Subject: Five-finger hand for our robot arm range

Hello,

We sell small robot arms by catalogue to universities and research labs. They keep asking for a dexterous five-finger hand, about as large as an adult's, that can pick up ordinary cups and tools. We expect to sell 100 a year. Please design a right hand, with a table stand for use off the arm.

It needs 17 separately driven joints: four in the thumb, four in the index (one of them sideways) and three in each other finger. Finger joints should bend at least 70 degrees, the index spread 15, and the thumb swing round the palm by 80. No joint should take over 2.5 s for its full travel under load. Any straight digit must hold 0.5 kg at its tip, with the hand in any attitude. Fingertips and palm must feel contact, the palm in at least 20 zones.

Limits: 1.2 kg without the stand, 320 mm from arm flange to middle fingertip, palm 105 mm wide without the thumb, and fingers 22 mm wide. No cables may show outside the hand. It works in dry rooms.

Our arm has an ISO 9409-1-31.5-4-M5 flange and a 12-pole M12 A-coded plug. That carries 12 V for the drives (30 W in ordinary grasping, never above 5 A), a separate 12 V for logic, and RS-485. The emergency stop cuts only the drive supply, and the hand must then keep its grip.

We want to sell it at about 16,000 euros, so one hand should cost us under 7,000 to build. Our maker is a precision turning and milling shop with one fitter. They prefer 3 mm cutters for pockets, and we can spend 3,000 euros on moulds in all.

Regards,
Product manager, robot arms

## Design

**What the load asks of each joint**

The hardest line is 0.5 kg on a straight digit. I take the load 10 mm short of the tip. With links of 47, 40 and 29.5 mm in the middle finger, it acts 106.5 mm from the knuckle: 4.9 N x 106.5 mm = 0.52 N m, or 0.56 with the finger's own weight. The middle joint needs about 0.31 N m. The thumb is worse. Splayed out, its load lies about 135 mm from the axis on which it swings: 0.66 N m, and about 0.1 more for its own weight.

The grip must also survive a power cut. Either every joint gets a brake, or every drive must refuse to run backwards.

**Screws instead of tendons**

Tendons would make slim fingers. But each needs a return and a tension to set, which is seventeen jobs for one fitter, and planetary motors on spools run backwards without brakes. A gear motor across each joint is no better. A 10 mm motor with 25:1 gives 30 N mm, so the knuckle would need another 19:1 inside a 22 mm finger.

A fine screw pulling a short crank gives the force and holds by friction. So each joint has a motor, a screw, a rod and a small link. The drives for the middle and end joints lie in the phalanges; those for the knuckles stand upright in the palm.

For the phalanges I buy folded servo actuators: motor and gear behind a 2.5 x 0.7 screw, 65 N rated. On a 5 mm lever, the shortest between straight and 90 degrees, that is 0.33 N m against 0.31. Nine of these serve the fingers and the thumb's end joint. Three larger ones of 140 N drive the rest of the thumb.

**The knuckle drives**

The small actuator is too weak here: 65 N x 6.4 mm = 0.42 N m. The larger one is strong enough but 14 mm wide, and the middle finger's drive stands only 13.9 mm from the index's nearer one. It is also an expensive bought unit, while a plain gear motor with turned parts is this shop's own trade. The cost aim decides it: I make the five knuckle drives.

Each is a 12 mm barrel of 7075 with a 3 x 0.6 stainless screw, a bronze nut in a hollow 6 mm rod, and a 10 mm gear motor below. Greased, the screw takes about 0.32 N mm per newton, so I rate it at 92 N, with 160 at the peak. On the shortest lever of 6.4 mm that gives 0.59 N m against 0.56. A thrust ball bearing on each side of the screw's collar takes the force both ways. The screw's tang floats in a slotted coupler, so no thrust reaches the gearhead. A 2 mm dowel carries the thrust into the frame: 160 N over 3.1 mm2 is 51 MPa.

The index also spreads. A separate side drive would have to work alone; two knuckle drives 15.4 mm apart can share both movements. Equal travel bends the finger, opposite travel swings it. Ball links allow for the tilt. A steel cross carries the knuckle hinge and swings on a 3 mm pin held at both ends in a fork. Even if one pivot bush took both peak thrusts, 320 N over 3 x 3.6 mm is 30 MPa. Toes on the cross stop the swing at -1.5 and 18.5 degrees.

**Getting the thumb round the palm**

The swing actuator lies across the palm above the wrist, along the tangent of an 8.5 mm crank at half swing. The lever is then nearly equal at both ends, 5.7 mm at the least: 0.80 N m against 0.76. The arm passes through a slot in the heel of the palm. The thumb root has 0.91 N m for about 0.6.

**Housings that close round their drives**

Phalanges are split lengthwise. The fitter plugs the cables into a bare actuator, closes both halves round it and screws them to its sides. A one-piece tube would hide the sockets. Fingers are 19 mm wide and 21 deep, which leaves 3 mm beside the 13 mm actuator for countersunk screws.

The split finger and thumb housings come in sixteen shapes. Die casting would need sixteen tools, and 3,000 euros doesn't buy them, so they are milled from 7075, with many inside corners at 1.6 mm for the 3 mm cutter. The mould money goes into two small moulds for the silicone fingertip pads. The flat links are laser-cut from hard 301 stainless, 2 mm thick, and reamed. At 200 N, the thumb's peak, the eye carries 200 / 3.54 mm2 = 57 MPa.

Hinges turn on hardened pins in bronze bushes. At most finger joints two short pins leave the middle free, so a flat flexible cable can run through the axis.

The palm hangs on a 7075 frame. Its weakest level is two ribs of 5 x 9 mm. With 0.5 kg on each of the four fingers, 19.6 N x 204 mm / 135 mm3 gives 30 MPa. The shell and cover, in 6061, are then mostly skins of 1.2 mm.

**Supply, touch and the way onto the arm**

Four pins a pole at 1.5 A carry 6 A; the other four take logic supply and RS-485. All drives at rated force would draw 4.7 A, so the controller caps the sum at 4.5. Logic stays on through a stop, and the encoders go on counting.

A film of 4 x 6 cells lies under the palm's rubber, and each fingertip has a small board under its pad. A bare board feels nothing, so a 0.2 mm piezoresistive film of 10 x 13 mm lies on its outer face, over a comb of contacts. With 10 k in series on the board and 1 k in the supply, a press lifts the signal from near zero toward 3.3 V x 10 / 11 = 3 V.

The wrist's 20 mm shank sits in a neck, held by one radial M5 and clocked by a dowel. The neck has the arm's bolt pattern, and so does the 110 mm table disc. One adapter serves both.

**Assembly and service**

The fingers are built from the knuckle outward, then the knuckle drives are built and greased. Fingers go on the frame, then the swing unit, wrist, palm shell and main board. The thumb follows, the cables are plugged in, and six screws close the back cover. With that cover off, the main board and its plugs lie open. Once a fingertip is off, the halves below it come away sideways with the cable still plugged in.

**Check against the brief**

- 17 driven joints: met, 4 + 4 + 3 x 3.
- Finger bend of 70 degrees: met, 80 at the end joints, 85 and 90 elsewhere. Thumb swing: met, 90 against 80.
- Index spread of 15 degrees: met up to about 79 degrees of knuckle bend, above the 70 asked. Beyond that the controller narrows it to 10 at 85, to clear the palm's rim.
- Travel in 2.5 s: met by calculation. The slowest is the thumb swing, 12 mm at 5.7 mm/s = 2.1 s.
- 0.5 kg on a straight digit: not shown yet. With the load 10 mm short of the tip the ratings suffice, but with only 5 per cent to spare at the knuckle, the middle joint and the thumb's swing. At the very end it would ask 0.61 and 0.36 N m of the first two, which is above their rating, and all 0.80 of the swing. But the screws hold the load without current, so the drives pass their rating only while they lift it, and their peaks of 160, 130 and 200 N give 1.02, 0.65 and 1.14 N m. The knuckle screw's torque per newton is an estimate and must be measured; then each digit is to be tested with the load at its very end.
- Grip after a stop: to be tested. The knuckle screws climb at 4 degrees, where even a low friction of 0.12 holds nearly 7. The bought screws climb at about 6, so they have less in hand. So their order asks for a guaranteed hold of 130 and 200 N without current.
- Mass: about 1,090 g against 1,200. The neck and screws that carry it on an arm bring that to about 1,190, only just inside the limit, so a complete hand must be weighed before this counts as met. If it is over, the neck must be lightened.
- Flange to fingertip: met, 282.5 mm of 320. Palm: met, 91 mm of 105. Fingers: met, 19 mm of 22, and 20 over the axle at the index knuckle.
- An adult's size: close in width, but missed in length, with 257 mm from the wrist's underside to the fingertip against about 190 for a man. Shorter knuckle drives would shorten the palm; whether the length will do is a question for the buyer.
- Cups and tools: not shown; the grasps must be worked out in the model on usual sizes, then tried.
- Touch: the palm's film has 24 zones against 20, but one corner is trimmed away, so its supplier must confirm how many still work; one zone in each fingertip; sensitivity to be tested, at the fingertips also for presses on the end and sides, which reach the film only through the pad.
- No outside cables: missed at the knuckles and the thumb's root, where short lengths can be seen between palm and digit, and behind bent finger joints, where the flat cable shows. Thin elastic sleeves, open in front where the bent fingers close up, must cover these places, within the 10 g that the mass limit leaves for them; their pull on the joints and their room at the thumb's slot must be tested. The rest runs inside; the arm's own lead plugs in at the back of the wrist. Table stand: met.
- Flange and plug: met. Supply: 30 W in ordinary grasping, to be tested; the 5 A limit is met by the 4.5 A cap, so not all joints can pull at rated force together.
- Moulds and build cost: not costed; quotes must be set against the 3,000 and 7,000 euros before release. In-house knuckle drives, milled housings, laser-cut links and only two pad moulds serve them.

Some weak spots stay open. Nothing preloads the joints, so each keeps about a degree of play; at the knuckle alone that is 2 mm at the middle fingertip, and the buyer must say if it is too much. The windows and the thumb slot are unsealed, which suits dry rooms only. The outer index barrel clears the shell by 0.3 mm, so the tolerances between the two must be added up first. The sizes of the actuators, the gear motor's front and the fingertip sockets must be confirmed with their suppliers before the housings are released.

You won't find the sleeves in the model below yet; they can be added to a finished hand. The guaranteed hold must be settled with the actuators' supplier before we release the hand for building.

design.py (build123d, millimetres) builds the pieces and their assembly, and ends with product, the parts list, where each made piece names the folder of its shop programs. Its other words: bodies: what moves as one, the first standing still; joins: how the copies of a body hold; joints: a tree, each at 0 in the pose drawn; flexible: thin and springy; stops: copies that meet at the end of a range; loops: pins that close a linkage; couples: gears, screws, belts and cables; cables: drawn only; order: each copy with the way it comes from, and how far; show: about six seconds of the product at work; yearly: how many are made in a year; spec: the ratings, loads, sizes and flows of such a product; drives: what moves each axis; tools: tool points with their payload; tolerances: datums, sizes and fits that matter, by piece. Part 1 of 3:

FILE: design.py
import functools
import math
from collections import defaultdict, namedtuple

from build123d import *


# ---------------------------------------------------------------- fasteners and fits
PITCH = {1.6: 0.35, 2: 0.4, 2.5: 0.45, 3: 0.5, 5: 0.8, 16: 1.5}
CLEAR = {1.6: 1.7, 2: 2.2, 2.5: 2.7, 3: 3.4, 5: 5.5}
CAP_HEAD = {2: (3.8, 1.5), 2.5: (4.5, 2), 5: (8.5, 4)}  # ISO 4762: head and key
SUNK_HEAD, SUNK_KEY = 2.24, {2: 1.3, 2.5: 1.5, 3: 2}  # ISO 10642: head over thread, and key
SMALL_HEAD_D, SMALL_HEAD_H = 2.5, 0.9  # M1.6 instrument screw
RUN, PRESS, BREAK = 0.03, 0.01, 0.3  # running play, interference of the pins, lead-in
BUSH_PRESS, BUSH_PLAY = 0.02, 0.06  # the flanged bushes are bored this much over size; pressed in, they run on their m6 pins with 0.035 to 0.06 of play
ROD_PRESS = 0.04  # of the plain bushes; the reamer runs through them again after pressing
CORNER = 1.6  # inside corners, for a 3 mm cutter
HINGE_PIN, LINK_PIN, PIVOT_D, SHAFT_D, WRIST_DOWEL_D, SHAFT_PLAY = 2.5, 2, 3, 4, 4, 0.02
# Dowel pins are m6, so 0.002 to 0.018 tight in these H7 seats. One that goes through two halves is pushed through the first and pressed into the second.
HINGE_SEAT, LINK_SEAT, LINK_HOLE = HINGE_PIN - PRESS, LINK_PIN - PRESS, LINK_PIN + RUN
DOWELS = {"Hinge pin": (HINGE_PIN, 18), "Stub pin": (HINGE_PIN, 6), "Root pin": (HINGE_PIN, 24), "Crank pin": (LINK_PIN, 18),
          "Guide pin": (LINK_PIN, 10), "Long dowel": (LINK_PIN, 10), "Short dowel": (LINK_PIN, 6), "Swing shaft": (SHAFT_D, 20),
          "Pivot pin": (PIVOT_D, 14), "Wrist dowel": (WRIST_DOWEL_D, 10)}  # ISO 8734, hardened
KNURLED_PINS = {"Short pin": (LINK_PIN, 5), "Ball pin": (LINK_PIN, 6)}  # they slide through fork and link, and only the knurl bites, in the near ear
KNURL_OVER, KNURL_L, KNURL_TEETH = 0.06, 1, 12
PINS = DOWELS | KNURLED_PINS
Bush = namedtuple("Bush", "bore d length flange flange_t")
HINGE_BUSH = Bush(HINGE_PIN, 3.5, 1.8, 4.5, 0.3)  # its end lies open round the pin in a cheek
SWING_BUSH = Bush(SHAFT_D, 6, 5.2, 8, 0.8)
PIVOT_BUSH = Bush(PIVOT_D, 4, 3.3, 5, 0.3)
CLIP_GROOVE, CLIP_D, CLIP_T, CLIP_PLAY = 1.5, 4, 0.4, 0.05  # DIN 6799

# ---------------------------------------------------------------- stand and wrist
DISC_D, DISC_T, DISC_EDGE = 110, 5, 0.8
NECK_D, NECK_SCREW_Z, NECK_BORE_D, NECK_BORE_DEEP = 46, 13, 10, 6.3
DISC_RECESS = (23, 52, 3.5)  # inner and outer radius, depth
ARM_BOLT_R, ARM_BOLT_TURNS, ARM_PILOT_D, ARM_PILOT_L, ARM_DOWEL_D = 15.75, (45, 135, 225, 315), 20, 3, 5  # the neck bolts to the disc or to an arm's flange, ISO 9409-1-31.5-4-M5
ARM_BOLT_SEAT, NECK_FLOOR, NECK_WAY_D = 10.5, 8, 12
WRIST_Z, SEAM_Z, DECK_Z, SEAM_EDGE = 30.5, 35.5, 39, 0.6
SHANK_D, SHANK_Z, SHANK_BORE_D, SHANK_BORE_DEEP, DECK_FLOOR = 20, 8.5, 12, 18, 2
WRIST_DOWEL_X, WRIST_DOWEL_OUT = 14.5, 4  # the dowel in the wrist's shoulder clocks the hand to the neck
SOCKET_Y, SOCKET_Z, SOCKET_HOLE_D = 29.5, 49.5, 21  # at the back of the wrist
SOCKET_BRACKET_W, SOCKET_BRACKET_T, SOCKET_BRACKET_TOP, SOCKET_SCREW_X = 28, 7, 60.5, 11
SOCKET_THREAD, SOCKET_TAIL, SOCKET_FLANGE, SOCKET_FACE, SOCKET_PINS = 16, 15, 20, 4, 4  # M12 panel socket, IEC 61076-2-101

# ---------------------------------------------------------------- palm
PALM_HALF, PALM_WIDE, PALM_DEEP, WALL = 44, 47, 20, 1.2
WIDEN_Z, PALM_TOP = (120, 150), 175
WRIST = (41.5, 33, 14, 9.5)  # half width, half depth, corner radius, rise of the front arc
HEEL = [(56, 41.5, 33), (57.5, 41.5, 33), (59, 41.7, 33.2), (60.5, 42.2, 33.8), (62, 43, 34.8), (63.5, 43.7, 35.6), (65, 44, 36), (66.5, 44, 35.9), (68, 44, 35.3),
        (69.5, 44, 33.9), (70.7, 44, 31.9), (71.7, 44, 29.6), (72.7, 44, 27.2), (73.7, 44, 24.9), (75, 44, 22.7), (76.7, 44, 21.1), (78.7, 44, 20.3), (81, 44, 20), (83, 44, 20)]  # height, half width, half depth
HEEL_CREST = 65
PALM_R, BACK_RIM_R = 6, 12  # under its rim
RIM_FRONT = [(-50, 151.3), (-25.5, 151.3, 2), (-21, 155.7, 2), (-6, 155.7, 2), (-1.2, 161, 2), (50, 161)]
RIM_RISE = 10
SLOT_X, SLOT_Z, SLOT_H = 5, 56.7, 8
SLOT_STEP = (37, 48.5)  # from this x on, the slot goes down to this z for the swing arm's foot
PALM_PAD = [(-37.5, 149.2, 9), (-37.5, 77.2, 10), (-11.5, 77.2, 8), (5.5, 101.4, 9), (38, 101.4, 9), (38, 149.2, 9)]
PALM_PAD_T, PALM_SENSOR_T, PALM_PAD_SINK = 0.8, 0.2, 0.3
ROOM_TAPER_Z, ROOM_TAPER_R, HEEL_ROOM_Z, HEEL_ROOM_R = (50, 67), 7, 70.5, 5
POST_D, BOSS_D, KEY_HOLE_D = 5, 4.5, 4.4
SHELL_POSTS = [(-3, 82.5), (28.8, 77), (-23, 134), (-3, 140)]  # the first is reached through the main board
FRAME_FRONT, FRAME_BACK, FOOT_BACK, FOOT_TOP, FRAME_HALF = -2.5, 1.5, 6.5, 52, 36.5
RIB_W, RIB_TOP = 5, 117  # along both edges of the frame, as deep as its foot; the cover's posts on their ends stand above the main board's side plugs
RIB_X = FRAME_HALF - RIB_W
RIB_POSTS, FRAME_POSTS = [(way * 31, z) for z in (85.5, RIB_TOP) for way in (1, -1)], [(-23, 144), (15, 153)]
COVER_POSTS = RIB_POSTS + FRAME_POSTS
FRAME_DROP, GROOVE = 11, 0.8  # frame's top under each knuckle, depth of the brackets' grooves
FOOT_SCREWS, FOOT_Y = (-32, -21, 21, 32), 2
MAIN_W, MAIN_H, MAIN_Z, MAIN_T = 56, 51, 98.5, 1.6
MAIN_HOLES = [(-24.5, -13), (24.5, -13), (-25, 22.5), (25, 22.5)]
TOUCH_W, TOUCH_H, TOUCH_AT, TOUCH_PITCH, TOUCH_BOSS, THIN_BOARD = 28, 22, (-13, 97), 20, 3, 0.8
BOARD_R, TOUCH_SOCKET = 1.5, 7.8  # corners; the touch board's sockets from its middle
TAIL_SLIT = (TOUCH_AT[0] + TOUCH_SOCKET, 114, 8, 2.2)  # x, z, length, width

# ---------------------------------------------------------------- fingers: x across, y to the back, z along
FINGER_HALF, FINGER_FRONT, FINGER_BACK, FINGER_R = 9.5, -15.5, 5.5, 5
AXIS_Y, MODULE_DROP = -5, 32  # the actuator's axis from the line of hinges; its rear eye under the middle joint
CRANK, KNUCKLE_CRANK, TIP_CRANK, THUMB_CRANK = (AXIS_Y, 5), (-5.7, 6.2), (AXIS_Y, 4.5), (-4.5, 4.5)
CHEEK_R, CHEEK_X, LUG_R, LUG_X, CHANNEL_X, SWING_GAP = 4.8, 7.6, 3.2, 7.2, 3.6, 0.3
BACK_WALL, WINDOW_X, WINDOW_R, WINDOW_TOP = 1.2, 8, 3.6, 7.3
LUG_ROOT, MITRE_LOW, MITRE_HIGH, TIP_MITRE = 7.7, 11.7, 19.5, (14.2, 9.6)
KNUCKLE_CHIN, NOTCH_X, NOTCH_Y, NOTCH_Z = 9.5, 4.7, -8, 12
BALL_X, BALL_RECESS_X = 7.7, 5.1
BALL_AXLE_L, BALL_AXLE_HEAD = 19.5, (3, 0.5)
SEAM_SCREW_Y, SEAM_SCREW_Z, SEAM_DOWEL_Z, SEAM_SEAT = -13.5, 20, 15, 3
FIRST_L, FIRST_LONG_L, SECOND_L, SECOND_LONG_L = 41, 47, 36, 40
KNUCKLE_Y, SIDE_DROP = -1.2, 5
Finger = namedtuple("Finger", "x z first second pose")
FINGERS = {"little": Finger(-33.2, 161, FIRST_L, SECOND_L, (12, 13, 26)),
           "ring": Finger(-13, 166, FIRST_L, SECOND_LONG_L, (12, 5, 28)),
           "middle": Finger(7.2, 171, FIRST_LONG_L, SECOND_LONG_L, (11.5, 1, 31)),
           "index": Finger(28.8, 171, FIRST_L, SECOND_L, (17, 2, 25))}
SIDE_POSE, SIDE_RANGE, KNUCKLE_RANGE, MIDDLE_RANGE, END_RANGE = -1.1, (-1.5, 18.5), 85, 90, 80
Tip = namedtuple("Tip", "half length block seat back pad core nail_n crank")
FINGERTIP = Tip(FINGER_HALF, 29.5, 7.8, -2, FINGER_BACK, -13.5, -6.5, (3.2, 2.3), TIP_CRANK)
THUMB_TIP = Tip(10, 33.5, 13.3, 2, 5.8, -10, -4, (6, 4), THUMB_CRANK)
DOME_L, CORE_W, CORE_L, CORE_R, CORE_GAP, CORE_LAP, TIP_CABLE_Y, PAD_PLAY = 12, 10, 13, 2, 1.2, 0.3, 1, 0.05  # core under the pad
TIP_FLOOR, TIP_RECESS, TIP_SENSOR_T, GROMMET_END, GROMMET_D, GROMMET_BORE = 6.8, 1.5, 0.2, 3, 4, 3
BRACKET_HALF, BRACKET_R, BRACKET_FOOT_T, BRACKET_FOOT_Z = 3.2, 3.4, 4.8, -40
KNUCKLE_BACK = [(CHEEK_R - 0.1, 0), (11.5, 7)]  # the slope behind a knuckle
EAR_HALF, EAR_Y, EAR_BACK, EAR_LOW, STOP_GAP = 5.8, (6, 7.8), 8.6, 0.4, 0.15  # ears that this slope meets just past straight, as all shoulders do
INDEX_SCREWS, INDEX_DOWEL, INDEX_CHIN = (-22, -34), -28, 4.4
FRONT_CHEEK, REAR_CHEEK, FRONT_CHEEK_R, PIVOT_R, PIVOT_PLAY = (-4.3, -2.3), (5.3, 9.7), 2.7, 4.2, 0.05  # the index's bracket is a fork that holds the pivot pin on both sides of the cross
CROSS_FRONT, CROSS_BACK = FRONT_CHEEK[1] + PIVOT_PLAY + PIVOT_BUSH.flange_t, REAR_CHEEK[0] - PIVOT_PLAY - PIVOT_BUSH.flange_t
BRIDGE_HALF, BRIDGE_TOP, BRIDGE_LOW, BRIDGE_GAP = 5.5, -10, -14, 0.5  # the fork's floor, in a notch of the frame
TOE_TOP, TOE_L = -5.8, 1.5  # a toe of the cross meets that floor at each end of the side swing

# ---------------------------------------------------------------- links and servo modules
LINK_T, LINK_R, LINK_WAIST, FORK_GAP, CLEVIS_X, EYE_R = 2, 1.9, 3, 2.2, 2.8, 2
SHORT_LINK, LONG_LINK, THUMB_LINK, BALL_LINK = 5.5, 9.5, 16, 13
BALL_D, BALL_W, BALL_EYE_R, BALL_EYE_T = 4.2, 3, 2.8, 1.4
Module = namedtuple("Module", "name d neck body nose collar rod rod_l stroke motor_top holes tapped")  # rod_l: under its pin; holes: the threads in its right (1) and left (-1) flat
SMALL = Module("Finger module", 13, 3.8, 17.3, 22.5, 7, 5.5, 14, (-1.3, 9.2), 28, {1: [(1.5, 6.3)], -1: [(-1, 9.4)]}, 3.1)
LARGE = Module("Thumb module", 14, 5.3, 24, 30, 8, 6, 22, (-0.7, 12.3), 35, {1: [(-9.5, 17.6), (0.8, 20.4)], -1: [(-1.5, 9), (0.8, 20.4)]}, 3.7)
SMALL_MOTOR_Y, SMALL_MOTOR_R, SMALL_FLATS_Y, SMALL_FLATS_TOP = 6.05, 3.2, (-2.9, 3.5), 12.6  # motor and gear lie behind the screw
LARGE_MOTOR_Y, LARGE_MOTOR_IN, LARGE_MOTOR_HALF = -13, -4.3, 6.4  # and here in front of it
STRIP_SOCKET = (4.6, 0.4, 2.5)  # width, height and depth of the FPC socket in each end of a finger module's motor, 8 ways at 0.5

# ---------------------------------------------------------------- knuckle drive, from the barrel's nose
DRIVE_Y, NOSE_DROP, INDEX_NOSE_DROPS = -8, 17.5, (20.4, 22.4)
BARREL_D, BARREL_L, BARREL_BORE, BARREL_SCREWS, BARREL_DOWEL = 12, 45.2, 6.03, (-9, -20), -14.5
ROD_D, ROD_TOP, ROD_END, ROD_SLOT, ROD_BORE, ROD_BORE_Z, STROKE = 6, 2.2, -28.8, -3.2, 3.6, -6.5, (1.5, 16.5)
GUIDE_Y, GUIDE_Z, FLAT_Y, FLAT_Z = 3.45, -4.6, 2.4, (-22, -5.2)
SPOT_D, GUIDE_SPOT_X = SMALL_HEAD_D + 0.2, -3.8  # spot face for the drill of the guide pin's seat
ROD_BUSH_D, ROD_BUSH_L = 8, 3
NUT_D, NUT_PITCH, NUT_L, NUT_RUNOUT, NUT_SPARE, NUT_FLANGE = 4.5, 0.5, 5.6, 1.1, 0.8, 1.3  # screwed into the rod; its flange guides the rod in the barrel
ROD_MOUTH = NUT_RUNOUT + NUT_PITCH  # bored clear of the nut's run-out
# Screw, tang, nut, rod and thrust bearings go together with PTFE grease, NLGI 2, as do all the hand's bushes and link pins
SCREW_D, SCREW_LEAD, SCREW_TOP, SCREW_TAIL, COLLAR_D, COLLAR_L = 3, 0.6, -5.5, 2.1, 5.6, 1.5
THRUST_Z, THRUST_D, THRUST_W, THRUST_WASHER, THRUST_PLAY = -29, 8, 3.5, 1, 0.2  # a thrust bearing F3-8M on each side of the screw's collar
SHIM_BORE, SHIM_T = 4, 0.2  # DIN 988, picked from 0.1 to 0.3 so that the bearings keep 0.01 to 0.05 of end play
MOTOR_D, MOTOR_L, GEAR_L, ENCODER_L = 10, 36, 9, 3
MOTOR_BOSS, MOTOR_BOLT_CIRCLE, MOTOR_TAPPED = (4, 0.8), 7.5, 2.5  # the flat front of a 10 mm gearhead as sold: a centring boss and two M1.6 along the axis
MOTOR_SHAFT_D, MOTOR_SHAFT_L, MOTOR_FLAT, MOTOR_FLAT_L = 2, 6, 1.5, 5  # its plain D shaft: length from that front, size over the flat
MOUNT_PILOT, MOUNT_NOSE, MOUNT_FLANGE, MOUTH_L = 9.5, 3.2, (10.8, 0.8), 3.4  # the mount is screwed to that front, and slides into the barrel's mouth until its flange lies on the barrel's end
MOUNT_BORE, MOUNT_HOLE, HEAD_ROOM = 6, 1.8, (2.9, 1.2)  # room for the coupler; ISO 273 medium for M1.6; width and height of the room for each face screw's head
MOUNT_TURN, MOUNT_SEAT_R = 40, 5.6  # two opposite screws hold the mount from flats on the barrel, turned so that their heads clear frame and shell
RING_THREAD, RING_PITCH, RING_L, RING_NOSE_D, RING_NOSE, RING_BORE = 9.5, 0.5, 4, 8.85, 1.6, 5  # DIN 13-3; the ring is tightened on a step of the barrel, which locks it and spares the balls
TANG, TANG_L, DRIVER_SLOT, SEAT_EDGE = 1.6, 1.5, (1.6, 0.8), 0.1
COUPLER_D, COUPLER_L, COUPLER_SLOT, COUPLER_GAP = 4.6, 6.4, TANG + 0.1, 0.2  # set-screwed to the shaft's flat; the tang floats in its slot, so no thrust reaches the gearhead
COUPLER_SET, COUPLER_SET_RISE = (1.6, 2), 1.7  # ISO 4026, and its height over the coupler's lower end
COLLAR_Z = THRUST_Z - THRUST_W
HEAD_Z = COLLAR_Z - COLLAR_L - THRUST_W
RING_Z, MOUNT_Z = HEAD_Z - SHIM_T - RUN, -BARREL_L
BARREL_THREAD_Z = RING_Z - RING_NOSE / 2
MOTOR_Z, MOUNT_SCREW_Z, MOTOR_FLAT_Y = MOUNT_Z - MOUNT_FLANGE[1], MOUNT_Z + MOUNT_NOSE / 2, MOTOR_FLAT - MOTOR_SHAFT_D / 2
MOTOR_HOLES = [(0, way * MOTOR_BOLT_CIRCLE / 2) for way in (-1, 1)]  # the motor goes on either way round, with its lead toward the middle of the palm
COUPLER_TOP = HEAD_Z - SCREW_TAIL + TANG_L - COUPLER_GAP
COUPLER_SET_Z = COUPLER_TOP - COUPLER_L + COUPLER_SET_RISE

# ---------------------------------------------------------------- thumb
SWING_AT, SWING_POSE, SWING_RANGE, LEAN = (26, -17.5, 56.5), 8, 90, 20
ROOT_AT, ROOT_RANGE = (48, -4, 35.5), 50  # out, across and up from the swing axis
THUMB_MIDDLE, THUMB_MIDDLE_POSE, THUMB_MIDDLE_RANGE = (-2, 45.5), 36, 70
THUMB_L, THUMB_END_POSE, THUMB_END_RANGE = 38.5, 44, 75
THUMB_HALF, BASE_HALF, BASE_R, THUMB_CHEEK_R = 10, 12.5, 7, 5.6
BASE_OUTLINE = [(5.4, 7), (-27.7, 9.6), (-31.2, -48), (-19, -50), (-4.6, -47.4)]
BASE_BELLY, BASE_BEVEL, BASE_HEEL_R = (2.9, -20), (1.8, 3), 2
ROOT_CRANK, ROOT_MODULE = (-7.5, -3.5), (-9, -40.2)
BASE_SKIN, ROOT_PIN_X = 0.8, -0.5  # the pins end under the front half's face
DRIFT_D = 1.2  # the holes in that face, through which they are driven out
BASE_SCREWS = [(-25, -6), (-19, -43)]
BASE_WINDOWS = [(-26.5, -18, -28.5, -11), (-28.5, -22.5, -46.5, -42)]  # for lightness
METACARPAL_FRONT, METACARPAL_BACK, METACARPAL_TOP, METACARPAL_PORT, PORT_D = -24, 5.2, 39.3, (4.5, -14.5), 3
METACARPAL_WELL = (9.2, -12.2, 6)  # the opening in front of its lugs: half width, front, depth
METACARPAL_SPINE, METACARPAL_DOWELS = 1.2, [(3.2, 10), (3.2, 34)]  # its back wall holds two dowels, which set the hinge seats of the halves in line
METACARPAL_SEATS, DOWEL_POSITION = {1: LINK_PIN, -1: LINK_HOLE}, 0.02  # the dowels stay in the front half (1), and the rear half slips over them; each hole lies in a zone this wide
METACARPAL_HEEL, ROOT_STOP, BASE_FLOORS = (4.4, -5.8), ROOT_RANGE + 2, (-6.3, -7.9)  # at this angle the heel meets a ledge between the base's two floors
THUMB_STOP_Y, THUMB_ROOM_TOP = (4.2, 5.7), 28  # the shoulder behind the middle hinge; the end of the module's room
THUMB_LIP_Z, THUMB_COVER_TOP = 3, 30.5
ARM_T, ARM_HUB_R, ARM_HUB_H, ARM_SHOULDER, ARM_END, ARM_STEP = 6.4, 5.5, 9.3, 17, 25.7, 1
ARM_FRONT, ARM_BACK, ARM_FOOT_X, ARM_FOOT_Z, ARM_BEVEL = -14.2, -1.4, (12.6, 14.9), -6.5, 1.5
ARM_CRANK, ARM_SET_TURN, ARM_SET_Z, TONGUE_W, TONGUE_H, TONGUE_DROP, TONGUE_SCREW = 8.5, 160, -1, 6, 8, 1.7, 22.4
JAW_R, SHELF_T, SHELF_END = 5.7, 5, -22
# The swing module lies along the crank's tangent at half swing, so its link stays within 7 degrees of the rod, and within 3 where the rod is furthest out.
SWING_AIM, SWING_OFFSET, SWING_REACH = -10, 6.8, 51.8  # the rod's heading, its line from the swing axis, and the rear eye behind that axis
ARM_CRANK_TURN = SWING_AIM - 90 + SWING_RANGE / 2
SWING_MODULE = Pos(*SWING_AT) * Rot(Z=SWING_AIM) * Plane((-SWING_REACH, -SWING_OFFSET, ARM_STEP + FORK_GAP / 2), x_dir=(0, 0, 1), z_dir=(1, 0, 0)).location
SHELF_Z = SWING_MODULE.position.Z - LARGE.d / 2
JAW_Z = 2 * SWING_AT[2] - SHELF_Z
SWING_SCREWS = [(-14, 49), (26.5, 49), (26.5, 60)]

UP = (Align.CENTER, Align.CENTER, Align.MIN)
X, Y, Z = Vector(1, 0, 0), Vector(0, 1, 0), Vector(0, 0, 1)
HOLE_TABLE = []  # each drilled hole, for the machine programs


# ================================================================ sketching and drilling
def polar(r, angle):
    return r * math.cos(math.radians(angle)), r * math.sin(math.radians(angle))


def contour(*points, discs=()):
    """A closed outline through (a, b) or (a, b, corner radius), joined with discs (a, b, radius)."""
    with BuildSketch(mode=Mode.PRIVATE) as sketch:
        Polygon(*[p[:2] for p in points], align=None)
        for a, b, *radius in points:
            if radius and radius[0]:
                fillet(sketch.vertices().sort_by_distance((a, b, 0))[0], radius[0])
        for a, b, radius in discs:
            with Locations((a, b)):
                Circle(radius)
    return sketch.sketch


def oblong(a0, a1, b0, b1, low=0, high=None):
    """A rectangle with one corner radius at b0 and another at b1."""
    high = low if high is None else high
    return contour((a0, b0, low), (a1, b0, low), (a1, b1, high), (a0, b1, high))


def along_x(sketch, x0, x1, mode=Mode.ADD):
    extrude(Plane.YZ.offset(x0) * sketch, x1 - x0, dir=X, mode=mode)


def along_y(sketch, y0, y1, mode=Mode.ADD):
    extrude(Plane.XZ.offset(-y0) * sketch, y1 - y0, dir=Y, mode=mode)


def along_z(sketch, z0, z1, mode=Mode.ADD):
    extrude(Plane.XY.offset(z0) * sketch, z1 - z0, dir=Z, mode=mode)


def pocket(sketch, half):
    along_x(sketch, -half, half, Mode.SUBTRACT)


def relieve(sketch, half):
    along_x(sketch, half, 15, Mode.SUBTRACT)
    along_x(sketch, -15, -half, Mode.SUBTRACT)


def turned(*points, mode=Mode.ADD):
    revolve(Plane.XZ * contour(*points), Axis.Z, mode=mode)


def round_bar(at, along, d, length, mode=Mode.ADD):
    with Locations(Plane(Vector(at), z_dir=along)):
        Cylinder(d / 2, length, align=UP, mode=mode)


def cone_cut(at, along, d, length):
    with Locations(Plane(Vector(at), z_dir=along)):
        Cone(d / 2, 0, length, align=UP, mode=Mode.SUBTRACT)


def hole(kind, at, along, d, depth, blind=False):
    """kind: drill, ream, tap, flat (a counterbore) or sink (a countersunk clearance hole for the thread d)."""
    at, size = Vector(at), CLEAR[d] if kind == "sink" else d
    pilot = {"tap": d - PITCH.get(d, 0), "ream": round(d, 1) - (0.1 if d < 3.5 else 0.2)}.get(kind, size)
    drilled = depth + blind * {"tap": 1.6 * PITCH.get(d, 0), "ream": 0.6}.get(kind, 0)
    mouth = SUNK_HEAD * d if kind == "sink" else 0
    round_bar(at, along, size, depth, Mode.SUBTRACT)
    if blind:
        round_bar(at, along, pilot, drilled, Mode.SUBTRACT)
        cone_cut(at + along * drilled, along, pilot, 0.3 * pilot)
    if mouth:
        cone_cut(at, along, mouth, mouth / 2)
    HOLE_TABLE.append(dict(kind=kind, at=tuple(at), along=tuple(along), d=size, depth=depth, pilot=round(pilot, 2), drilled=drilled, blind=blind, mouth=mouth))


def lead_in(at, along, d):
    """The chamfer at the mouth of a seat."""
    mouth = d + 2 * BREAK
    cone_cut(at, along, mouth, mouth / 2)
    HOLE_TABLE.append(dict(kind="lead-in", at=tuple(at), along=tuple(along), d=d, depth=BREAK, pilot=d, drilled=BREAK, blind=False, mouth=mouth))


def pressed_seat(half, z, d):
    """A bore along x into which a bush or pin is pressed from each side."""
    hole("ream", (half, 0, z), -X, d, 2 * half)
    for way in (-1, 1):
        lead_in((way * half, 0, z), X * -way, d)


def driver_slot(z):
    """Across the lower face of a nut or ring."""
    width, depth = DRIVER_SLOT
    pocket(oblong(-6, 6, z - 1, z + depth), width / 2)


def sleeve(bore, outside, length, z=0, edge=0.15):
    with BuildPart() as part:
        turned((bore / 2, z), (outside / 2 - edge, z), (outside / 2, z + edge), (outside / 2, z + length - edge), (outside / 2 - edge, z + length), (bore / 2, z + length))
    return part.part


def flanged_bush(b, edge=0.15):
    """Its flange lies on z = 0."""
    bore, r = (b.bore + BUSH_PLAY) / 2, (b.d + BUSH_PRESS) / 2
    with BuildPart() as part:
        turned((bore, -b.flange_t), (b.flange / 2, -b.flange_t), (b.flange / 2, 0), (r, 0), (r, b.length - edge), (r - edge, b.length), (bore, b.length))
    return part.part


# ================================================================ stand and wrist
ARM_BOLTS = [polar(ARM_BOLT_R, turn) for turn in ARM_BOLT_TURNS]
SOCKET_SCREWS = [(way * SOCKET_SCREW_X, SOCKET_Y - SOCKET_BRACKET_T / 2) for way in (-1, 1)]


def make_display_disc():
    inner, outer, deep = DISC_RECESS
    with BuildPart() as disc:
        Cylinder(DISC_D / 2, DISC_T, align=UP)
        chamfer(disc.edges().sort_by(Axis.Z)[-1], DISC_EDGE)
        turned((0, 0), (ARM_PILOT_D / 2, 0), (ARM_PILOT_D / 2, DISC_T - DISC_EDGE), (ARM_PILOT_D / 2 + DISC_EDGE, DISC_T), (0, DISC_T), mode=Mode.SUBTRACT)
        turned((inner, 0), (outer, 0), (outer, deep), (inner, deep), mode=Mode.SUBTRACT)
        for x, y in ARM_BOLTS:
            hole("tap", (x, y, DISC_T), -Z, 5, DISC_T)
    return disc.part


def make_display_neck():
    pilot, low = (ARM_PILOT_D - RUN) / 2, DISC_T - ARM_PILOT_L
    with BuildPart() as neck:
        turned((NECK_WAY_D / 2, low), (pilot - 0.5, low), (pilot, low + 0.5), (pilot, DISC_T), (NECK_D / 2, DISC_T), (NECK_D / 2, WRIST_Z - 0.5), (NECK_D / 2 - 0.5, WRIST_Z),
               (SHANK_D / 2 + 0.5, WRIST_Z), (SHANK_D / 2, WRIST_Z - 0.5), (SHANK_D / 2, NECK_FLOOR), (NECK_WAY_D / 2, NECK_FLOOR))
        hole("flat", (0, -NECK_D / 2, NECK_SCREW_Z), Y, NECK_BORE_D, NECK_BORE_DEEP)
        hole("drill", (0, NECK_BORE_DEEP - NECK_D / 2, NECK_SCREW_Z), Y, CLEAR[5], (NECK_D - SHANK_D) / 2 - NECK_BORE_DEEP + 1)
        for x, y in ARM_BOLTS:
            hole("flat", (x, y, WRIST_Z), -Z, CAP_HEAD[5][0] + 0.5, WRIST_Z - ARM_BOLT_SEAT)
            hole("drill", (x, y, ARM_BOLT_SEAT), -Z, CLEAR[5], ARM_BOLT_SEAT - DISC_T)
        hole("ream", (0, ARM_BOLT_R, DISC_T), Z, ARM_DOWEL_D, 6, blind=True)
        hole("ream", (WRIST_DOWEL_X, 0, WRIST_Z), -Z, WRIST_DOWEL_D + SHAFT_PLAY, WRIST_DOWEL_OUT + 1, blind=True)
        lead_in((WRIST_DOWEL_X, 0, WRIST_Z), -Z, WRIST_DOWEL_D + SHAFT_PLAY)
    return neck.part


def half_oval(z, left, right, deep, corner, rise, way):
    """Half a section of the palm, toward -y or +y: straight sides, round corners and a front that rises in an arc."""
    side, reach = deep - rise - corner, right - corner
    arc = (reach ** 2 + (rise + corner) ** 2 - corner ** 2) / (2 * rise) if rise else 0
    turn = math.degrees(math.acos(reach / (arc - corner))) if rise else 90
    at = lambda x, y: Vector(x, way * y, z)
    on_right = [at(reach + dx, side + dy) for dx, dy in (polar(corner, turn * k / 2) for k in range(3))]
    on_left = [at(corner - left - dx, side + dy) for dx, dy in (polar(corner, turn * k / 2) for k in (2, 1, 0))]
    front = Edge.make_three_point_arc(on_right[2], at(0, deep), on_left[0]) if rise else Edge.make_line(on_right[2], on_left[0])
    return Face(Wire([Edge.make_line(at(right, 0), on_right[0]), Edge.make_three_point_arc(*on_right), front, Edge.make_three_point_arc(*on_left),
                      Edge.make_line(on_left[2], at(-left, 0)), Edge.make_line(at(-left, 0), at(right, 0))]))


def wrist_half(z, inset, way):
    half, deep, corner, rise = WRIST
    return half_oval(z, half - inset, half - inset, deep - inset, corner - inset, rise, way)


FRONT_POCKET = [(1.5, -29.8), (12.5, -28.5), (23, -25), (33, -19.5), (38, -12), (38, -3), (12.5, -3), (9, -9.5), (1.5, -12.5)]
BACK_POCKET = [(11, 7), (38, 7), (37.5, 14), (33, 19.5), (21, 26), (14.5, 21), (1.5, 21), (1.5, 13)]
DECK_POCKETS = [[(way * x, y) for x, y in outline] for outline in (FRONT_POCKET, BACK_POCKET) for way in (1, -1)]


def make_wrist_base():
    with BuildPart() as base:
        for way in (1, -1):
            extrude(wrist_half(WRIST_Z, 0, way), SEAM_Z - WRIST_Z, dir=Z)
        chamfer(base.edges().group_by(Axis.Z)[-1], SEAM_EDGE)
        for way in (1, -1):
            extrude(wrist_half(SEAM_Z, WALL + 0.1, way), DECK_Z - SEAM_Z, dir=Z)
        turned((0, SHANK_Z), (SHANK_D / 2 - 1, SHANK_Z), (SHANK_D / 2 - RUN, SHANK_Z + 1), (SHANK_D / 2 - RUN, WRIST_Z), (0, WRIST_Z))
        for outline in DECK_POCKETS:
            along_z(contour(*[(x, y, 2.7) for x, y in outline]), WRIST_Z + DECK_FLOOR, DECK_Z, Mode.SUBTRACT)
        hole("flat", (0, 0, DECK_Z), -Z, SHANK_BORE_D, SHANK_BORE_DEEP)
        hole("tap", (0, -SHANK_D / 2, NECK_SCREW_Z), Y, 5, 11, blind=True)
        hole("ream", (WRIST_DOWEL_X, 0, WRIST_Z), Z, WRIST_DOWEL_D - PRESS, PINS["Wrist dowel"][1] - WRIST_DOWEL_OUT, blind=True)
        lead_in((WRIST_DOWEL_X, 0, WRIST_Z), Z, WRIST_DOWEL_D)
        for x, y in [(x, FOOT_Y) for x in FOOT_SCREWS] + SOCKET_SCREWS:
            hole("sink", (x, y, WRIST_Z), Z, 3, DECK_Z - WRIST_Z)
    return base.part


def make_socket_bracket():
    with BuildPart() as bracket:
        along_y(oblong(-SOCKET_BRACKET_W / 2, SOCKET_BRACKET_W / 2, DECK_Z, SOCKET_BRACKET_TOP, 0, 11), SOCKET_Y - SOCKET_BRACKET_T, SOCKET_Y)
        hole("tap", (0, SOCKET_Y, SOCKET_Z), -Y, SOCKET_THREAD, SOCKET_BRACKET_T)
        for x, y in SOCKET_SCREWS:
            hole("tap", (x, y, DECK_Z), Z, 3, 8.5, blind=True)
    return bracket.part


# ================================================================ palm
def palm_half(way):
    """The front (-1) or back (1) of the palm, hollow and open at both ends."""
    _, _, wrist_corner, wrist_rise = WRIST
    crest = max(row[2] for row in HEEL)
    sections = []
    for z, half, deep in HEEL:
        full = 1 if z <= HEEL_CREST else (deep - PALM_DEEP) / (crest - PALM_DEEP)
        rise = (wrist_rise + (min(deep, crest) - WRIST[1]) / 2 if z <= HEEL_CREST else wrist_rise + (crest - WRIST[1]) / 2) * full
        sections.append(half_oval(z, half, half, deep, PALM_R + (wrist_corner - PALM_R) * full, rise, way))
    rim = PALM_R if way < 0 else BACK_RIM_R
    upper = [(WIDEN_Z[0], PALM_HALF, PALM_HALF, PALM_R), (WIDEN_Z[1], PALM_HALF, PALM_WIDE, rim), (PALM_TOP, PALM_HALF, PALM_WIDE, rim)]
    lower = [(ROOM_TAPER_Z[0], WRIST[0] - 4, WRIST[0] - 4, PALM_R), (ROOM_TAPER_Z[1], PALM_HALF, PALM_HALF, ROOM_TAPER_R)]
    with BuildPart() as heel_room:
        extrude(wrist_half(SEAM_Z, WALL, way), HEEL_ROOM_Z - SEAM_Z, dir=Z)
        fillet([e for e in heel_room.edges().group_by(Axis.Z)[-1] if abs(e.center().Y) > 1], HEEL_ROOM_R)
    with BuildPart() as shell:
        loft(sections)
        extrude(wrist_half(SEAM_Z, 0, way), HEEL[0][0] - SEAM_Z, dir=Z)
        loft([half_oval(z, left, right, PALM_DEEP, corner, 0, way) for z, left, right, corner in [(HEEL[-1][0], PALM_HALF, PALM_HALF, PALM_R), *upper]], ruled=True)
        loft([half_oval(z, left - WALL, right - WALL, PALM_DEEP - WALL, corner - WALL, 0, way) for z, left, right, corner in lower + upper], ruled=True, mode=Mode.SUBTRACT)
        add(heel_room.part, mode=Mode.SUBTRACT)
    return shell.part


def trim_rim():
    """The rim steps up from the little finger, and rises along both sides to the back of the hand."""
    above = lambda rise: contour(*[(x, z + rise, *r) for x, z, *r in RIM_FRONT], (50, PALM_TOP + 5), (-50, PALM_TOP + 5))
    low, high = RIM_FRONT[0][1], RIM_FRONT[-1][1]
    with BuildPart(mode=Mode.PRIVATE) as scoop:
        along_x(contour((-25, low), (7, low, 5), (17, low + RIM_RISE + 1), (17, PALM_TOP), (-25, PALM_TOP)), -50, 0)
        along_x(contour((-25, low - 1), (-16, low - 1), (-16, high - 1), (18, high + RIM_RISE + 1), (18, PALM_TOP), (-25, PALM_TOP)), 0, 50)
        along_y(above(0), -25, 25, Mode.INTERSECT)
    add(scoop.part, mode=Mode.SUBTRACT)
    along_y(above(RIM_RISE), -25, 25, Mode.SUBTRACT)


TOUCH_SCREWS = [(TOUCH_AT[0] + way * TOUCH_PITCH / 2, TOUCH_AT[1]) for way in (-1, 1)]
TOUCH_Y = WALL - PALM_DEEP + TOUCH_BOSS


def make_palm_shell():
    floor = WALL - PALM_DEEP
    slit_x, slit_z, slit_l, slit_w = TAIL_SLIT
    with BuildPart() as shell:
        add(palm_half(-1))
        trim_rim()
        with BuildSketch(Plane.XZ):
            with Locations((SLOT_X + PALM_HALF, SLOT_Z)):
                SlotOverall(2 * PALM_HALF, SLOT_H)
            with Locations((slit_x, slit_z)):
                SlotOverall(slit_l, slit_w)
            add(oblong(SLOT_STEP[0], 2 * PALM_HALF, SLOT_STEP[1], SLOT_Z, 3.2, 0))
        extrude(amount=2 * PALM_DEEP, mode=Mode.SUBTRACT)
        along_y(contour(*PALM_PAD), -2 * PALM_DEEP, PALM_PAD_SINK - PALM_DEEP, Mode.SUBTRACT)
        for x, z in SHELL_POSTS:
            round_bar((x, floor, z), Y, BOSS_D, FRAME_FRONT - floor)
            hole("tap", (x, FRAME_FRONT, z), -Y, 2, 5, blind=True)
        for x, z in TOUCH_SCREWS:
            round_bar((x, floor, z), Y, 4, TOUCH_BOSS)
            hole("tap", (x, TOUCH_Y, z), -Y, 1.6, 2.4, blind=True)
    return shell.part


def make_back_cover():
    with BuildPart() as cover:
        add(palm_half(1))
        trim_rim()
        round_bar((0, 0, SOCKET_Z), Y, SOCKET_HOLE_D, 2 * PALM_DEEP, Mode.SUBTRACT)
        for x, z in COVER_POSTS:
            round_bar((x, FOOT_BACK, z), Y, POST_D, PALM_DEEP - WALL - FOOT_BACK)
            hole("sink", (x, PALM_DEEP, z), -Y, 2, PALM_DEEP - FOOT_BACK)
    return cover.part


def palm_skin(thickness):
    with BuildPart() as sheet:
        with BuildSketch():
            add(contour(*PALM_PAD))
            offset(amount=-0.15)
        extrude(amount=thickness)
    return sheet.part


def make_palm_pad():
    return palm_skin(PALM_PAD_T)


def make_palm_sensor():
    return palm_skin(PALM_SENSOR_T)


INDEX = FINGERS["index"]
PLAIN_FINGERS = [f for name, f in FINGERS.items() if name != "index"]
INDEX_DRIVES = [(INDEX.x + way * BALL_X, INDEX.z - drop) for way, drop in zip((-1, 1), INDEX_NOSE_DROPS)]
DRIVES = [(f.x, f.z - NOSE_DROP) for f in PLAIN_FINGERS] + INDEX_DRIVES
MAIN_SCREWS = [(-x, MAIN_Z + y) for x, y in MAIN_HOLES]
KEY_HOLE = (-SHELL_POSTS[0][0], SHELL_POSTS[0][1] - MAIN_Z)
FRAME_WINDOWS = [(-RIB_X, -11, 54, 60), (11, 22, 54, 60), (-RIB_X, RIB_X, 63, 74), (-19, -7, 77, 88), (1, 19, 77, 88), (-RIB_X, RIB_X, 91, 112), (-20, 20, 115, 121),
                 (-26, -20, 124, 130), (-6, 0, 124, 136), (12.5, 18.5, 124, 148)]  # for the leads, and for lightness


def make_palm_frame():
    little, ring, middle = [f.z - FRAME_DROP for f in PLAIN_FINGERS]
    steps = [(a.x + b.x) / 2 + 3 for a, b in zip(PLAIN_FINGERS, PLAIN_FINGERS[1:])]
    outline = contour((-FRAME_HALF, DECK_Z), (-7, DECK_Z), (-7, 56, 4), (7, 56, 4), (7, DECK_Z), (FRAME_HALF, DECK_Z), (FRAME_HALF, 108), (FRAME_HALF + 4, 122), (FRAME_HALF + 4, middle, 3),
                      (steps[1], middle, 1.5), (steps[1], ring, 3.2), (steps[0], ring, 1.5), (steps[0], little, 3.2), (-FRAME_HALF - 2.5, little, 1.5), (-FRAME_HALF - 2.5, 116), (-FRAME_HALF, 108))
    with BuildPart() as frame:
        along_y(outline, FRAME_FRONT, FOOT_BACK)
        with BuildSketch(Plane.XZ.offset(-FOOT_BACK)):
            add(oblong(-RIB_X, RIB_X, FOOT_TOP, PALM_TOP, 2.8))
            add(oblong(-50, 50, MAIN_Z, PALM_TOP))
            for x, z in MAIN_SCREWS[:2] + RIB_POSTS[2:]:
                rib = math.copysign(RIB_X + RIB_W / 2, x)
                SlotCenterPoint((rib, MAIN_Z), (rib, RIB_TOP), RIB_W, mode=Mode.SUBTRACT)
                SlotCenterPoint(((x + rib) / 2, z), (x, z), RIB_W, mode=Mode.SUBTRACT)
        extrude(amount=FOOT_BACK - FRAME_BACK, mode=Mode.SUBTRACT)
        for window in FRAME_WINDOWS:
            along_y(oblong(*window, 2.8), FRAME_FRONT, FRAME_BACK, Mode.SUBTRACT)
        for f in FINGERS.values():
            half = (PIVOT_R if f is INDEX else BRACKET_HALF) + 0.05
            along_y(oblong(f.x - half, f.x + half, f.z + BRACKET_FOOT_Z - 1.4, f.z, CORNER), FRAME_BACK - GROOVE, FRAME_BACK, Mode.SUBTRACT)
        half = BRIDGE_HALF + BRIDGE_GAP
        along_y(oblong(INDEX.x - half, INDEX.x + half, INDEX.z + BRIDGE_LOW - CORNER, INDEX.z, CORNER), FRAME_FRONT, FRAME_BACK, Mode.SUBTRACT)
        for x, z in MAIN_SCREWS + FRAME_POSTS:
            round_bar((x, FRAME_BACK, z), Y, BOSS_D, FOOT_BACK - FRAME_BACK)
        for x, z in MAIN_SCREWS:
            hole("tap", (x, FOOT_BACK, z), -Y, 2, 5.5, blind=True)
        for x, z in [(x, z + dz) for x, z in DRIVES for dz in BARREL_SCREWS] + SHELL_POSTS + SWING_SCREWS:
            y = FOOT_BACK if z < FOOT_TOP else FRAME_BACK
            hole("drill", (x, y, z), -Y, CLEAR[2], y - FRAME_FRONT)
        for x, z in [(x, z + BARREL_DOWEL) for x, z in DRIVES] + [(INDEX.x, INDEX.z + INDEX_DOWEL)]:
            hole("ream", (x, FRAME_BACK, z), -Y, LINK_SEAT, FRAME_BACK - FRAME_FRONT)
        for x, y, z in [(x, FOOT_BACK, z) for x, z in COVER_POSTS] + [(INDEX.x, FRAME_BACK, INDEX.z + dz) for dz in INDEX_SCREWS]:
            hole("tap", (x, y, z), -Y, 2, y - FRAME_FRONT)
        for x in FOOT_SCREWS:
            hole("tap", (x, FOOT_Y, DECK_Z), Z, 3, 8.5, blind=True)
    return frame.part


def board(width, height, thickness, holes=(), corner=BOARD_R):
    with BuildPart() as part:
        with BuildSketch():
            RectangleRounded(width, height, corner)
            for x, y, d in holes:
                with Locations((x, y)):
                    Circle(d / 2, mode=Mode.SUBTRACT)
        extrude(amount=thickness)
    return part.part


def make_main_board():
    return board(MAIN_W, MAIN_H, MAIN_T, [(x, y, CLEAR[2]) for x, y in MAIN_HOLES] + [(*KEY_HOLE, KEY_HOLE_D)])


def make_touch_board():
    return board(TOUCH_W, TOUCH_H, THIN_BOARD, [(way * TOUCH_PITCH / 2, 0, CLEAR[1.6]) for way in (-1, 1)])


def make_tip_board():
    return board(CORE_W, CORE_L, THIN_BOARD, corner=CORE_R)


def make_tip_sensor():
    """The film on a tip board's outer face."""
    return board(CORE_W, CORE_L, TIP_SENSOR_T, corner=CORE_R)


# ================================================================ knuckles
FOOT_IN = FRAME_BACK - GROOVE - KNUCKLE_Y
FOOT_OUT = FOOT_IN + BRACKET_FOOT_T
BACK_SLOPE = KNUCKLE_BACK[1][1] / (KNUCKLE_BACK[1][0] - KNUCKLE_BACK[0][0])
EAR_FOOT, EAR_TIP = [(y, (y - KNUCKLE_BACK[0][0]) * BACK_SLOPE - STOP_GAP) for y in EAR_Y]
EAR_CREST = [(EAR_BACK, EAR_TIP[1] - EAR_BACK + EAR_TIP[0]), EAR_TIP]

def knuckle_head():
    """The ears that stop a finger, and the seats of its two bushes."""
    along_x(contour((EAR_Y[0], EAR_LOW), (EAR_BACK, EAR_LOW), *EAR_CREST, EAR_FOOT), -EAR_HALF, EAR_HALF)
    pressed_seat(BRACKET_HALF, 0, HINGE_BUSH.d)


def make_knuckle_bracket():
    with BuildPart() as bracket:
        along_x(contour((-BRACKET_R, 0), (-BRACKET_R, -4), (FRAME_FRONT - KNUCKLE_Y, -FRAME_DROP + 2), (FOOT_IN, -FRAME_DROP + 2, CORNER), (FOOT_IN, BRACKET_FOOT_Z, 0.5), (FOOT_OUT, BRACKET_FOOT_Z, 0.5),
                        (FOOT_OUT, -5, 4), (EAR_BACK, EAR_LOW), *EAR_CREST, (0, BRACKET_R), discs=[(0, 0, BRACKET_R)]), -BRACKET_HALF, BRACKET_HALF)
        knuckle_head()
        hole("ream", (0, FOOT_OUT, BARREL_DOWEL - NOSE_DROP), -Y, LINK_PIN, BRACKET_FOOT_T)
        for z in BARREL_SCREWS:
            hole("drill", (0, FOOT_OUT, z - NOSE_DROP), -Y, CLEAR[2], BRACKET_FOOT_T)
    return bracket.part


def make_index_bracket():
    back, pivot_seat = REAR_CHEEK[1], PIVOT_D - PRESS
    both_sides = lambda *points: [*points, *[(-x, *rest) for x, *rest in points[::-1]]]
    with BuildPart() as bracket:
        along_y(contour(*both_sides((PIVOT_R, BRACKET_FOOT_Z, 1), (PIVOT_R, BRIDGE_LOW, 3.2), (BRIDGE_HALF, BRIDGE_LOW + 1.3), (BRIDGE_HALF, BRIDGE_TOP))), FRONT_CHEEK[0], back)
        along_y(oblong(-6, 6, BRACKET_FOOT_Z - 1, BRIDGE_LOW), FRONT_CHEEK[0], FOOT_IN, Mode.SUBTRACT)
        along_y(oblong(-6, 6, BRACKET_FOOT_Z - 1, -18), FOOT_OUT, back, Mode.SUBTRACT)
        along_y(contour(*both_sides((BRIDGE_HALF, BRIDGE_TOP - 1), (BRIDGE_HALF, BRIDGE_TOP), (FRONT_CHEEK_R, BRIDGE_TOP, CORNER), (FRONT_CHEEK_R, -SIDE_DROP)), discs=[(0, -SIDE_DROP, FRONT_CHEEK_R)]), *FRONT_CHEEK)
        along_y(oblong(-BRIDGE_HALF, BRIDGE_HALF, BRIDGE_TOP, PIVOT_R - SIDE_DROP, 0, PIVOT_R + 0.8), *REAR_CHEEK)
        hole("ream", (0, back, -SIDE_DROP), -Y, pivot_seat, back - FRONT_CHEEK[0])
        lead_in((0, back, -SIDE_DROP), -Y, pivot_seat)
        hole("ream", (0, FOOT_OUT, INDEX_DOWEL), -Y, LINK_PIN, BRACKET_FOOT_T)
        for z in INDEX_SCREWS:
            hole("drill", (0, FOOT_OUT, z), -Y, CLEAR[2], BRACKET_FOOT_T)
    return bracket.part


def toe(side, *reaches):
    """The points of the cross that lie on the fork's floor, at these x, when it has swung to that side angle."""
    (cos, sin), drop = polar(1, side), -SIDE_DROP - BRIDGE_TOP
    return [(x * cos + drop * sin, x * sin - drop * cos - SIDE_DROP) for x in reaches]


def make_index_cross():
    sole = toe(SIDE_RANGE[0], -BRIDGE_HALF, TOE_L - BRIDGE_HALF) + toe(SIDE_RANGE[1], BRIDGE_HALF - TOE_L, BRIDGE_HALF)
    brow = FRONT_CHEEK_R + SWING_GAP - SIDE_DROP
    with BuildPart() as cross:
        along_x(contour((-BRACKET_R, 0), (-BRACKET_R, TOE_TOP), (CROSS_BACK, TOE_TOP), (CROSS_BACK, EAR_LOW, CORNER), (EAR_BACK, EAR_LOW), *EAR_CREST, (0, BRACKET_R),
                        discs=[(0, 0, BRACKET_R)]), -BRACKET_HALF, BRACKET_HALF)
        pocket(oblong(-6, CROSS_FRONT, BRIDGE_TOP, brow), BRIDGE_HALF)
        along_y(contour((sole[0][0], TOE_TOP, 1), *sole, (sole[-1][0], TOE_TOP, 1)), CROSS_FRONT, CROSS_BACK)
        knuckle_head()
        hole("ream", (0, CROSS_FRONT, -SIDE_DROP), Y, PIVOT_BUSH.d, CROSS_BACK - CROSS_FRONT)
        for y, way in ((CROSS_FRONT, Y), (CROSS_BACK, -Y)):
            lead_in((0, y, -SIDE_DROP), way, PIVOT_BUSH.d)
    return cross.part


def make_hinge_bush():
    return flanged_bush(HINGE_BUSH)


def make_pivot_bush():
    return flanged_bush(PIVOT_BUSH)


# ================================================================ knuckle drive
def make_barrel():
    r, flat, thread_z, mouth_z = BARREL_D / 2, FRAME_FRONT - DRIVE_Y, BARREL_THREAD_Z, MOUNT_Z + MOUTH_L
    mouth, core, seat = (MOUNT_PILOT + RUN) / 2, (RING_THREAD - RING_PITCH) / 2, (THRUST_D + RUN) / 2
    with BuildPart() as barrel:
        turned((ROD_BUSH_D / 2, -BREAK), (ROD_BUSH_D / 2 + BREAK, 0), (r - 0.8, 0), (r, -0.8), (r, MOUNT_Z + BREAK), (r - BREAK, MOUNT_Z), (mouth + SEAT_EDGE, MOUNT_Z), (mouth, MOUNT_Z + BREAK),
               (mouth, mouth_z), (RING_THREAD / 2, mouth_z), (RING_THREAD / 2, thread_z), (core, thread_z), (core, RING_Z), (seat + SEAT_EDGE, RING_Z), (seat, RING_Z + BREAK),
               (seat, THRUST_Z), (BARREL_BORE / 2, THRUST_Z), (BARREL_BORE / 2, -ROD_BUSH_L), (ROD_BUSH_D / 2, -ROD_BUSH_L))
        for turn in (MOUNT_TURN, MOUNT_TURN + 180):
            along_z(Rot(Z=turn) * oblong(MOUNT_SEAT_R, r + 1, -r, r), MOUNT_Z, MOUNT_Z + MOUNT_NOSE, Mode.SUBTRACT)
            hole("drill", (*polar(MOUNT_SEAT_R, turn), MOUNT_SCREW_Z), -Vector(*polar(1, turn)), MOUNT_HOLE, 1.5)
            round_bar((*polar(MOTOR_BOLT_CIRCLE / 2, turn + 90), MOUNT_Z), Z, *HEAD_ROOM, Mode.SUBTRACT)
        along_z(oblong(-r, r, flat, r + 1), -BARREL_L, 0, Mode.SUBTRACT)
        hole("flat", (-r, GUIDE_Y, GUIDE_Z), X, SPOT_D, r + GUIDE_SPOT_X)
        hole("ream", (GUIDE_SPOT_X, GUIDE_Y, GUIDE_Z), X, LINK_SEAT, r - GUIDE_SPOT_X)
        hole("ream", (0, flat, BARREL_DOWEL), -Y, LINK_PIN, 3)
        for z in BARREL_SCREWS:
            hole("tap", (0, flat, z), -Y, 2, 3)
    return barrel.part


def push_rod(gap):
    r, core, mouth, tapped = (ROD_D - RUN) / 2, (NUT_D - NUT_PITCH) / 2, ROD_END + ROD_MOUTH, ROD_END + NUT_L + NUT_SPARE
    with BuildPart() as rod:
        turned((0, ROD_TOP), (r - BREAK, ROD_TOP), (r, ROD_TOP - BREAK), (r, ROD_END), (NUT_D / 2 + 0.05, ROD_END), (NUT_D / 2 + 0.05, mouth), (NUT_D / 2, mouth), (NUT_D / 2, tapped),
               (core, tapped), (core, tapped + NUT_SPARE), (ROD_BORE / 2, tapped + NUT_SPARE), (ROD_BORE / 2, ROD_BORE_Z), (0, ROD_BORE_Z + 0.3 * ROD_BORE))
        pocket(oblong(-ROD_D, ROD_D, ROD_SLOT, ROD_TOP + 1), gap / 2)
        pocket(oblong(FLAT_Y, ROD_D, *FLAT_Z), ROD_D)
        hole("ream", (ROD_D / 2, 0, 0), -X, LINK_PIN, ROD_D)
    return rod.part


def make_push_rod():
    return push_rod(FORK_GAP)


def make_index_push_rod():
    return push_rod(BALL_W + 0.2)


def make_rod_bush():
    return sleeve(ROD_D, ROD_BUSH_D + ROD_PRESS, ROD_BUSH_L, -ROD_BUSH_L)


def make_drive_nut():
    r, flange, top = NUT_D / 2, (ROD_D - RUN) / 2, ROD_END + NUT_L
    with BuildPart() as nut:
        turned((SCREW_D / 2, top), (r - BREAK, top), (r, top - BREAK), (r, ROD_END), (flange, ROD_END), (flange, ROD_END - NUT_FLANGE + BREAK), (flange - BREAK, ROD_END - NUT_FLANGE),
               (SCREW_D / 2, ROD_END - NUT_FLANGE))
        driver_slot(ROD_END - NUT_FLANGE)
    return nut.part


def make_lead_screw():
    r, end = SCREW_D / 2, HEAD_Z - SCREW_TAIL
    with BuildPart() as screw:
        turned((0, SCREW_TOP), (r - BREAK, SCREW_TOP), (r, SCREW_TOP - BREAK), (r, COLLAR_Z), (COLLAR_D / 2, COLLAR_Z), (COLLAR_D / 2, COLLAR_Z - COLLAR_L), (r, COLLAR_Z - COLLAR_L),
               (r, end + BREAK), (r - BREAK, end), (0, end))
        relieve(oblong(-2, 2, end - 1, end + TANG_L), TANG / 2 - RUN)
    return screw.part


def make_bearing_ring():
    r, nose, end = RING_THREAD / 2, RING_NOSE_D / 2, RING_Z - RING_L
    with BuildPart() as ring:
        turned((RING_BORE / 2, RING_Z), (nose, RING_Z), (nose, RING_Z - RING_NOSE), (r, RING_Z - RING_NOSE - BREAK), (r, end), (RING_BORE / 2, end))
        driver_slot(end)
    return ring.part


def make_shim_ring():
    with BuildPart() as shim:
        Cylinder(THRUST_D / 2, SHIM_T, align=UP)
        Cylinder(SHIM_BORE / 2, SHIM_T, align=UP, mode=Mode.SUBTRACT)
    return shim.part


def make_motor_mount():
    r, tip, seat, (flange, flange_t) = MOUNT_PILOT / 2, MOUNT_Z + MOUNT_NOSE, (MOTOR_BOSS[0] + SHAFT_PLAY) / 2, MOUNT_FLANGE
    with BuildPart() as mount:
        turned((MOUNT_BORE / 2, tip), (r - BREAK, tip), (r, tip - BREAK), (r, MOUNT_Z), (flange / 2, MOUNT_Z), (flange / 2, MOTOR_Z), (seat + BREAK, MOTOR_Z), (seat, MOTOR_Z + BREAK),
               (seat, MOUNT_Z), (MOUNT_BORE / 2, MOUNT_Z))
        pocket(oblong(-flange, flange, MOUNT_Z, tip), HEAD_ROOM[0] / 2)
        for x, y in MOTOR_HOLES:
            hole("flat", (x, y, MOUNT_Z), -Z, MOUNT_HOLE, flange_t + BREAK)
        for way in (-1, 1):
            hole("tap", (way * r, 0, MOUNT_SCREW_Z), X * -way, 1.6, r - MOUNT_BORE / 2 + BREAK)
    return mount.part


def make_coupler():
    r, bore, end = COUPLER_D / 2, (MOTOR_SHAFT_D + SHAFT_PLAY) / 2, COUPLER_TOP - COUPLER_L
    with BuildPart() as coupler:
        turned((bore, COUPLER_TOP), (r - BREAK, COUPLER_TOP), (r, COUPLER_TOP - BREAK), (r, end + BREAK), (r - BREAK, end), (bore + BREAK, end), (bore, end + BREAK))
        pocket(oblong(-COUPLER_D, COUPLER_D, COUPLER_TOP - TANG_L, COUPLER_TOP), COUPLER_SLOT / 2)
        hole("tap", (0, r, COUPLER_SET_Z), -Y, COUPLER_SET[0], COUPLER_D)
    return coupler.part


def make_gear_motor():
    r, bore, seam, end = MOTOR_D / 2, (MOTOR_SHAFT_D + RUN) / 2, MOTOR_Z - GEAR_L, MOTOR_Z - MOTOR_L
    boss, tip = MOTOR_BOSS[0] / 2, MOTOR_Z + MOTOR_BOSS[1]
    with BuildPart() as motor:
        turned((bore, tip), (boss - SEAT_EDGE, tip), (boss, tip - SEAT_EDGE), (boss, MOTOR_Z), (r, MOTOR_Z), (r, seam + 0.2), (r - 0.2, seam), (r, seam - 0.2), (r, end + ENCODER_L),
               (r - 0.5, end + ENCODER_L), (r - 0.5, end), (0, end), (0, MOTOR_Z - MOTOR_TAPPED), (bore, MOTOR_Z - MOTOR_TAPPED))
        for x, y in MOTOR_HOLES:
            round_bar((x, y, MOTOR_Z), -Z, 1.6, MOTOR_TAPPED, Mode.SUBTRACT)
    return motor.part


def make_gear_motor_shaft():
    r, tip, end = MOTOR_SHAFT_D / 2, MOTOR_Z + MOTOR_SHAFT_L, MOTOR_Z - MOTOR_TAPPED + RUN
    with BuildPart() as shaft:
        turned((0, tip), (r - 0.2, tip), (r, tip - 0.2), (r, end), (0, end))
        pocket(oblong(MOTOR_FLAT_Y, MOTOR_SHAFT_D, tip - MOTOR_FLAT_L, tip), MOTOR_SHAFT_D)
    return shaft.part


def make_thrust_inner():
    """The shaft washer, with the ring of balls."""
    return sleeve(SCREW_D, THRUST_D - THRUST_PLAY, THRUST_W - THRUST_WASHER)


def make_thrust_outer():
    """The housing washer."""
    return sleeve(SCREW_D + THRUST_PLAY, THRUST_D, THRUST_WASHER, THRUST_W - THRUST_WASHER)
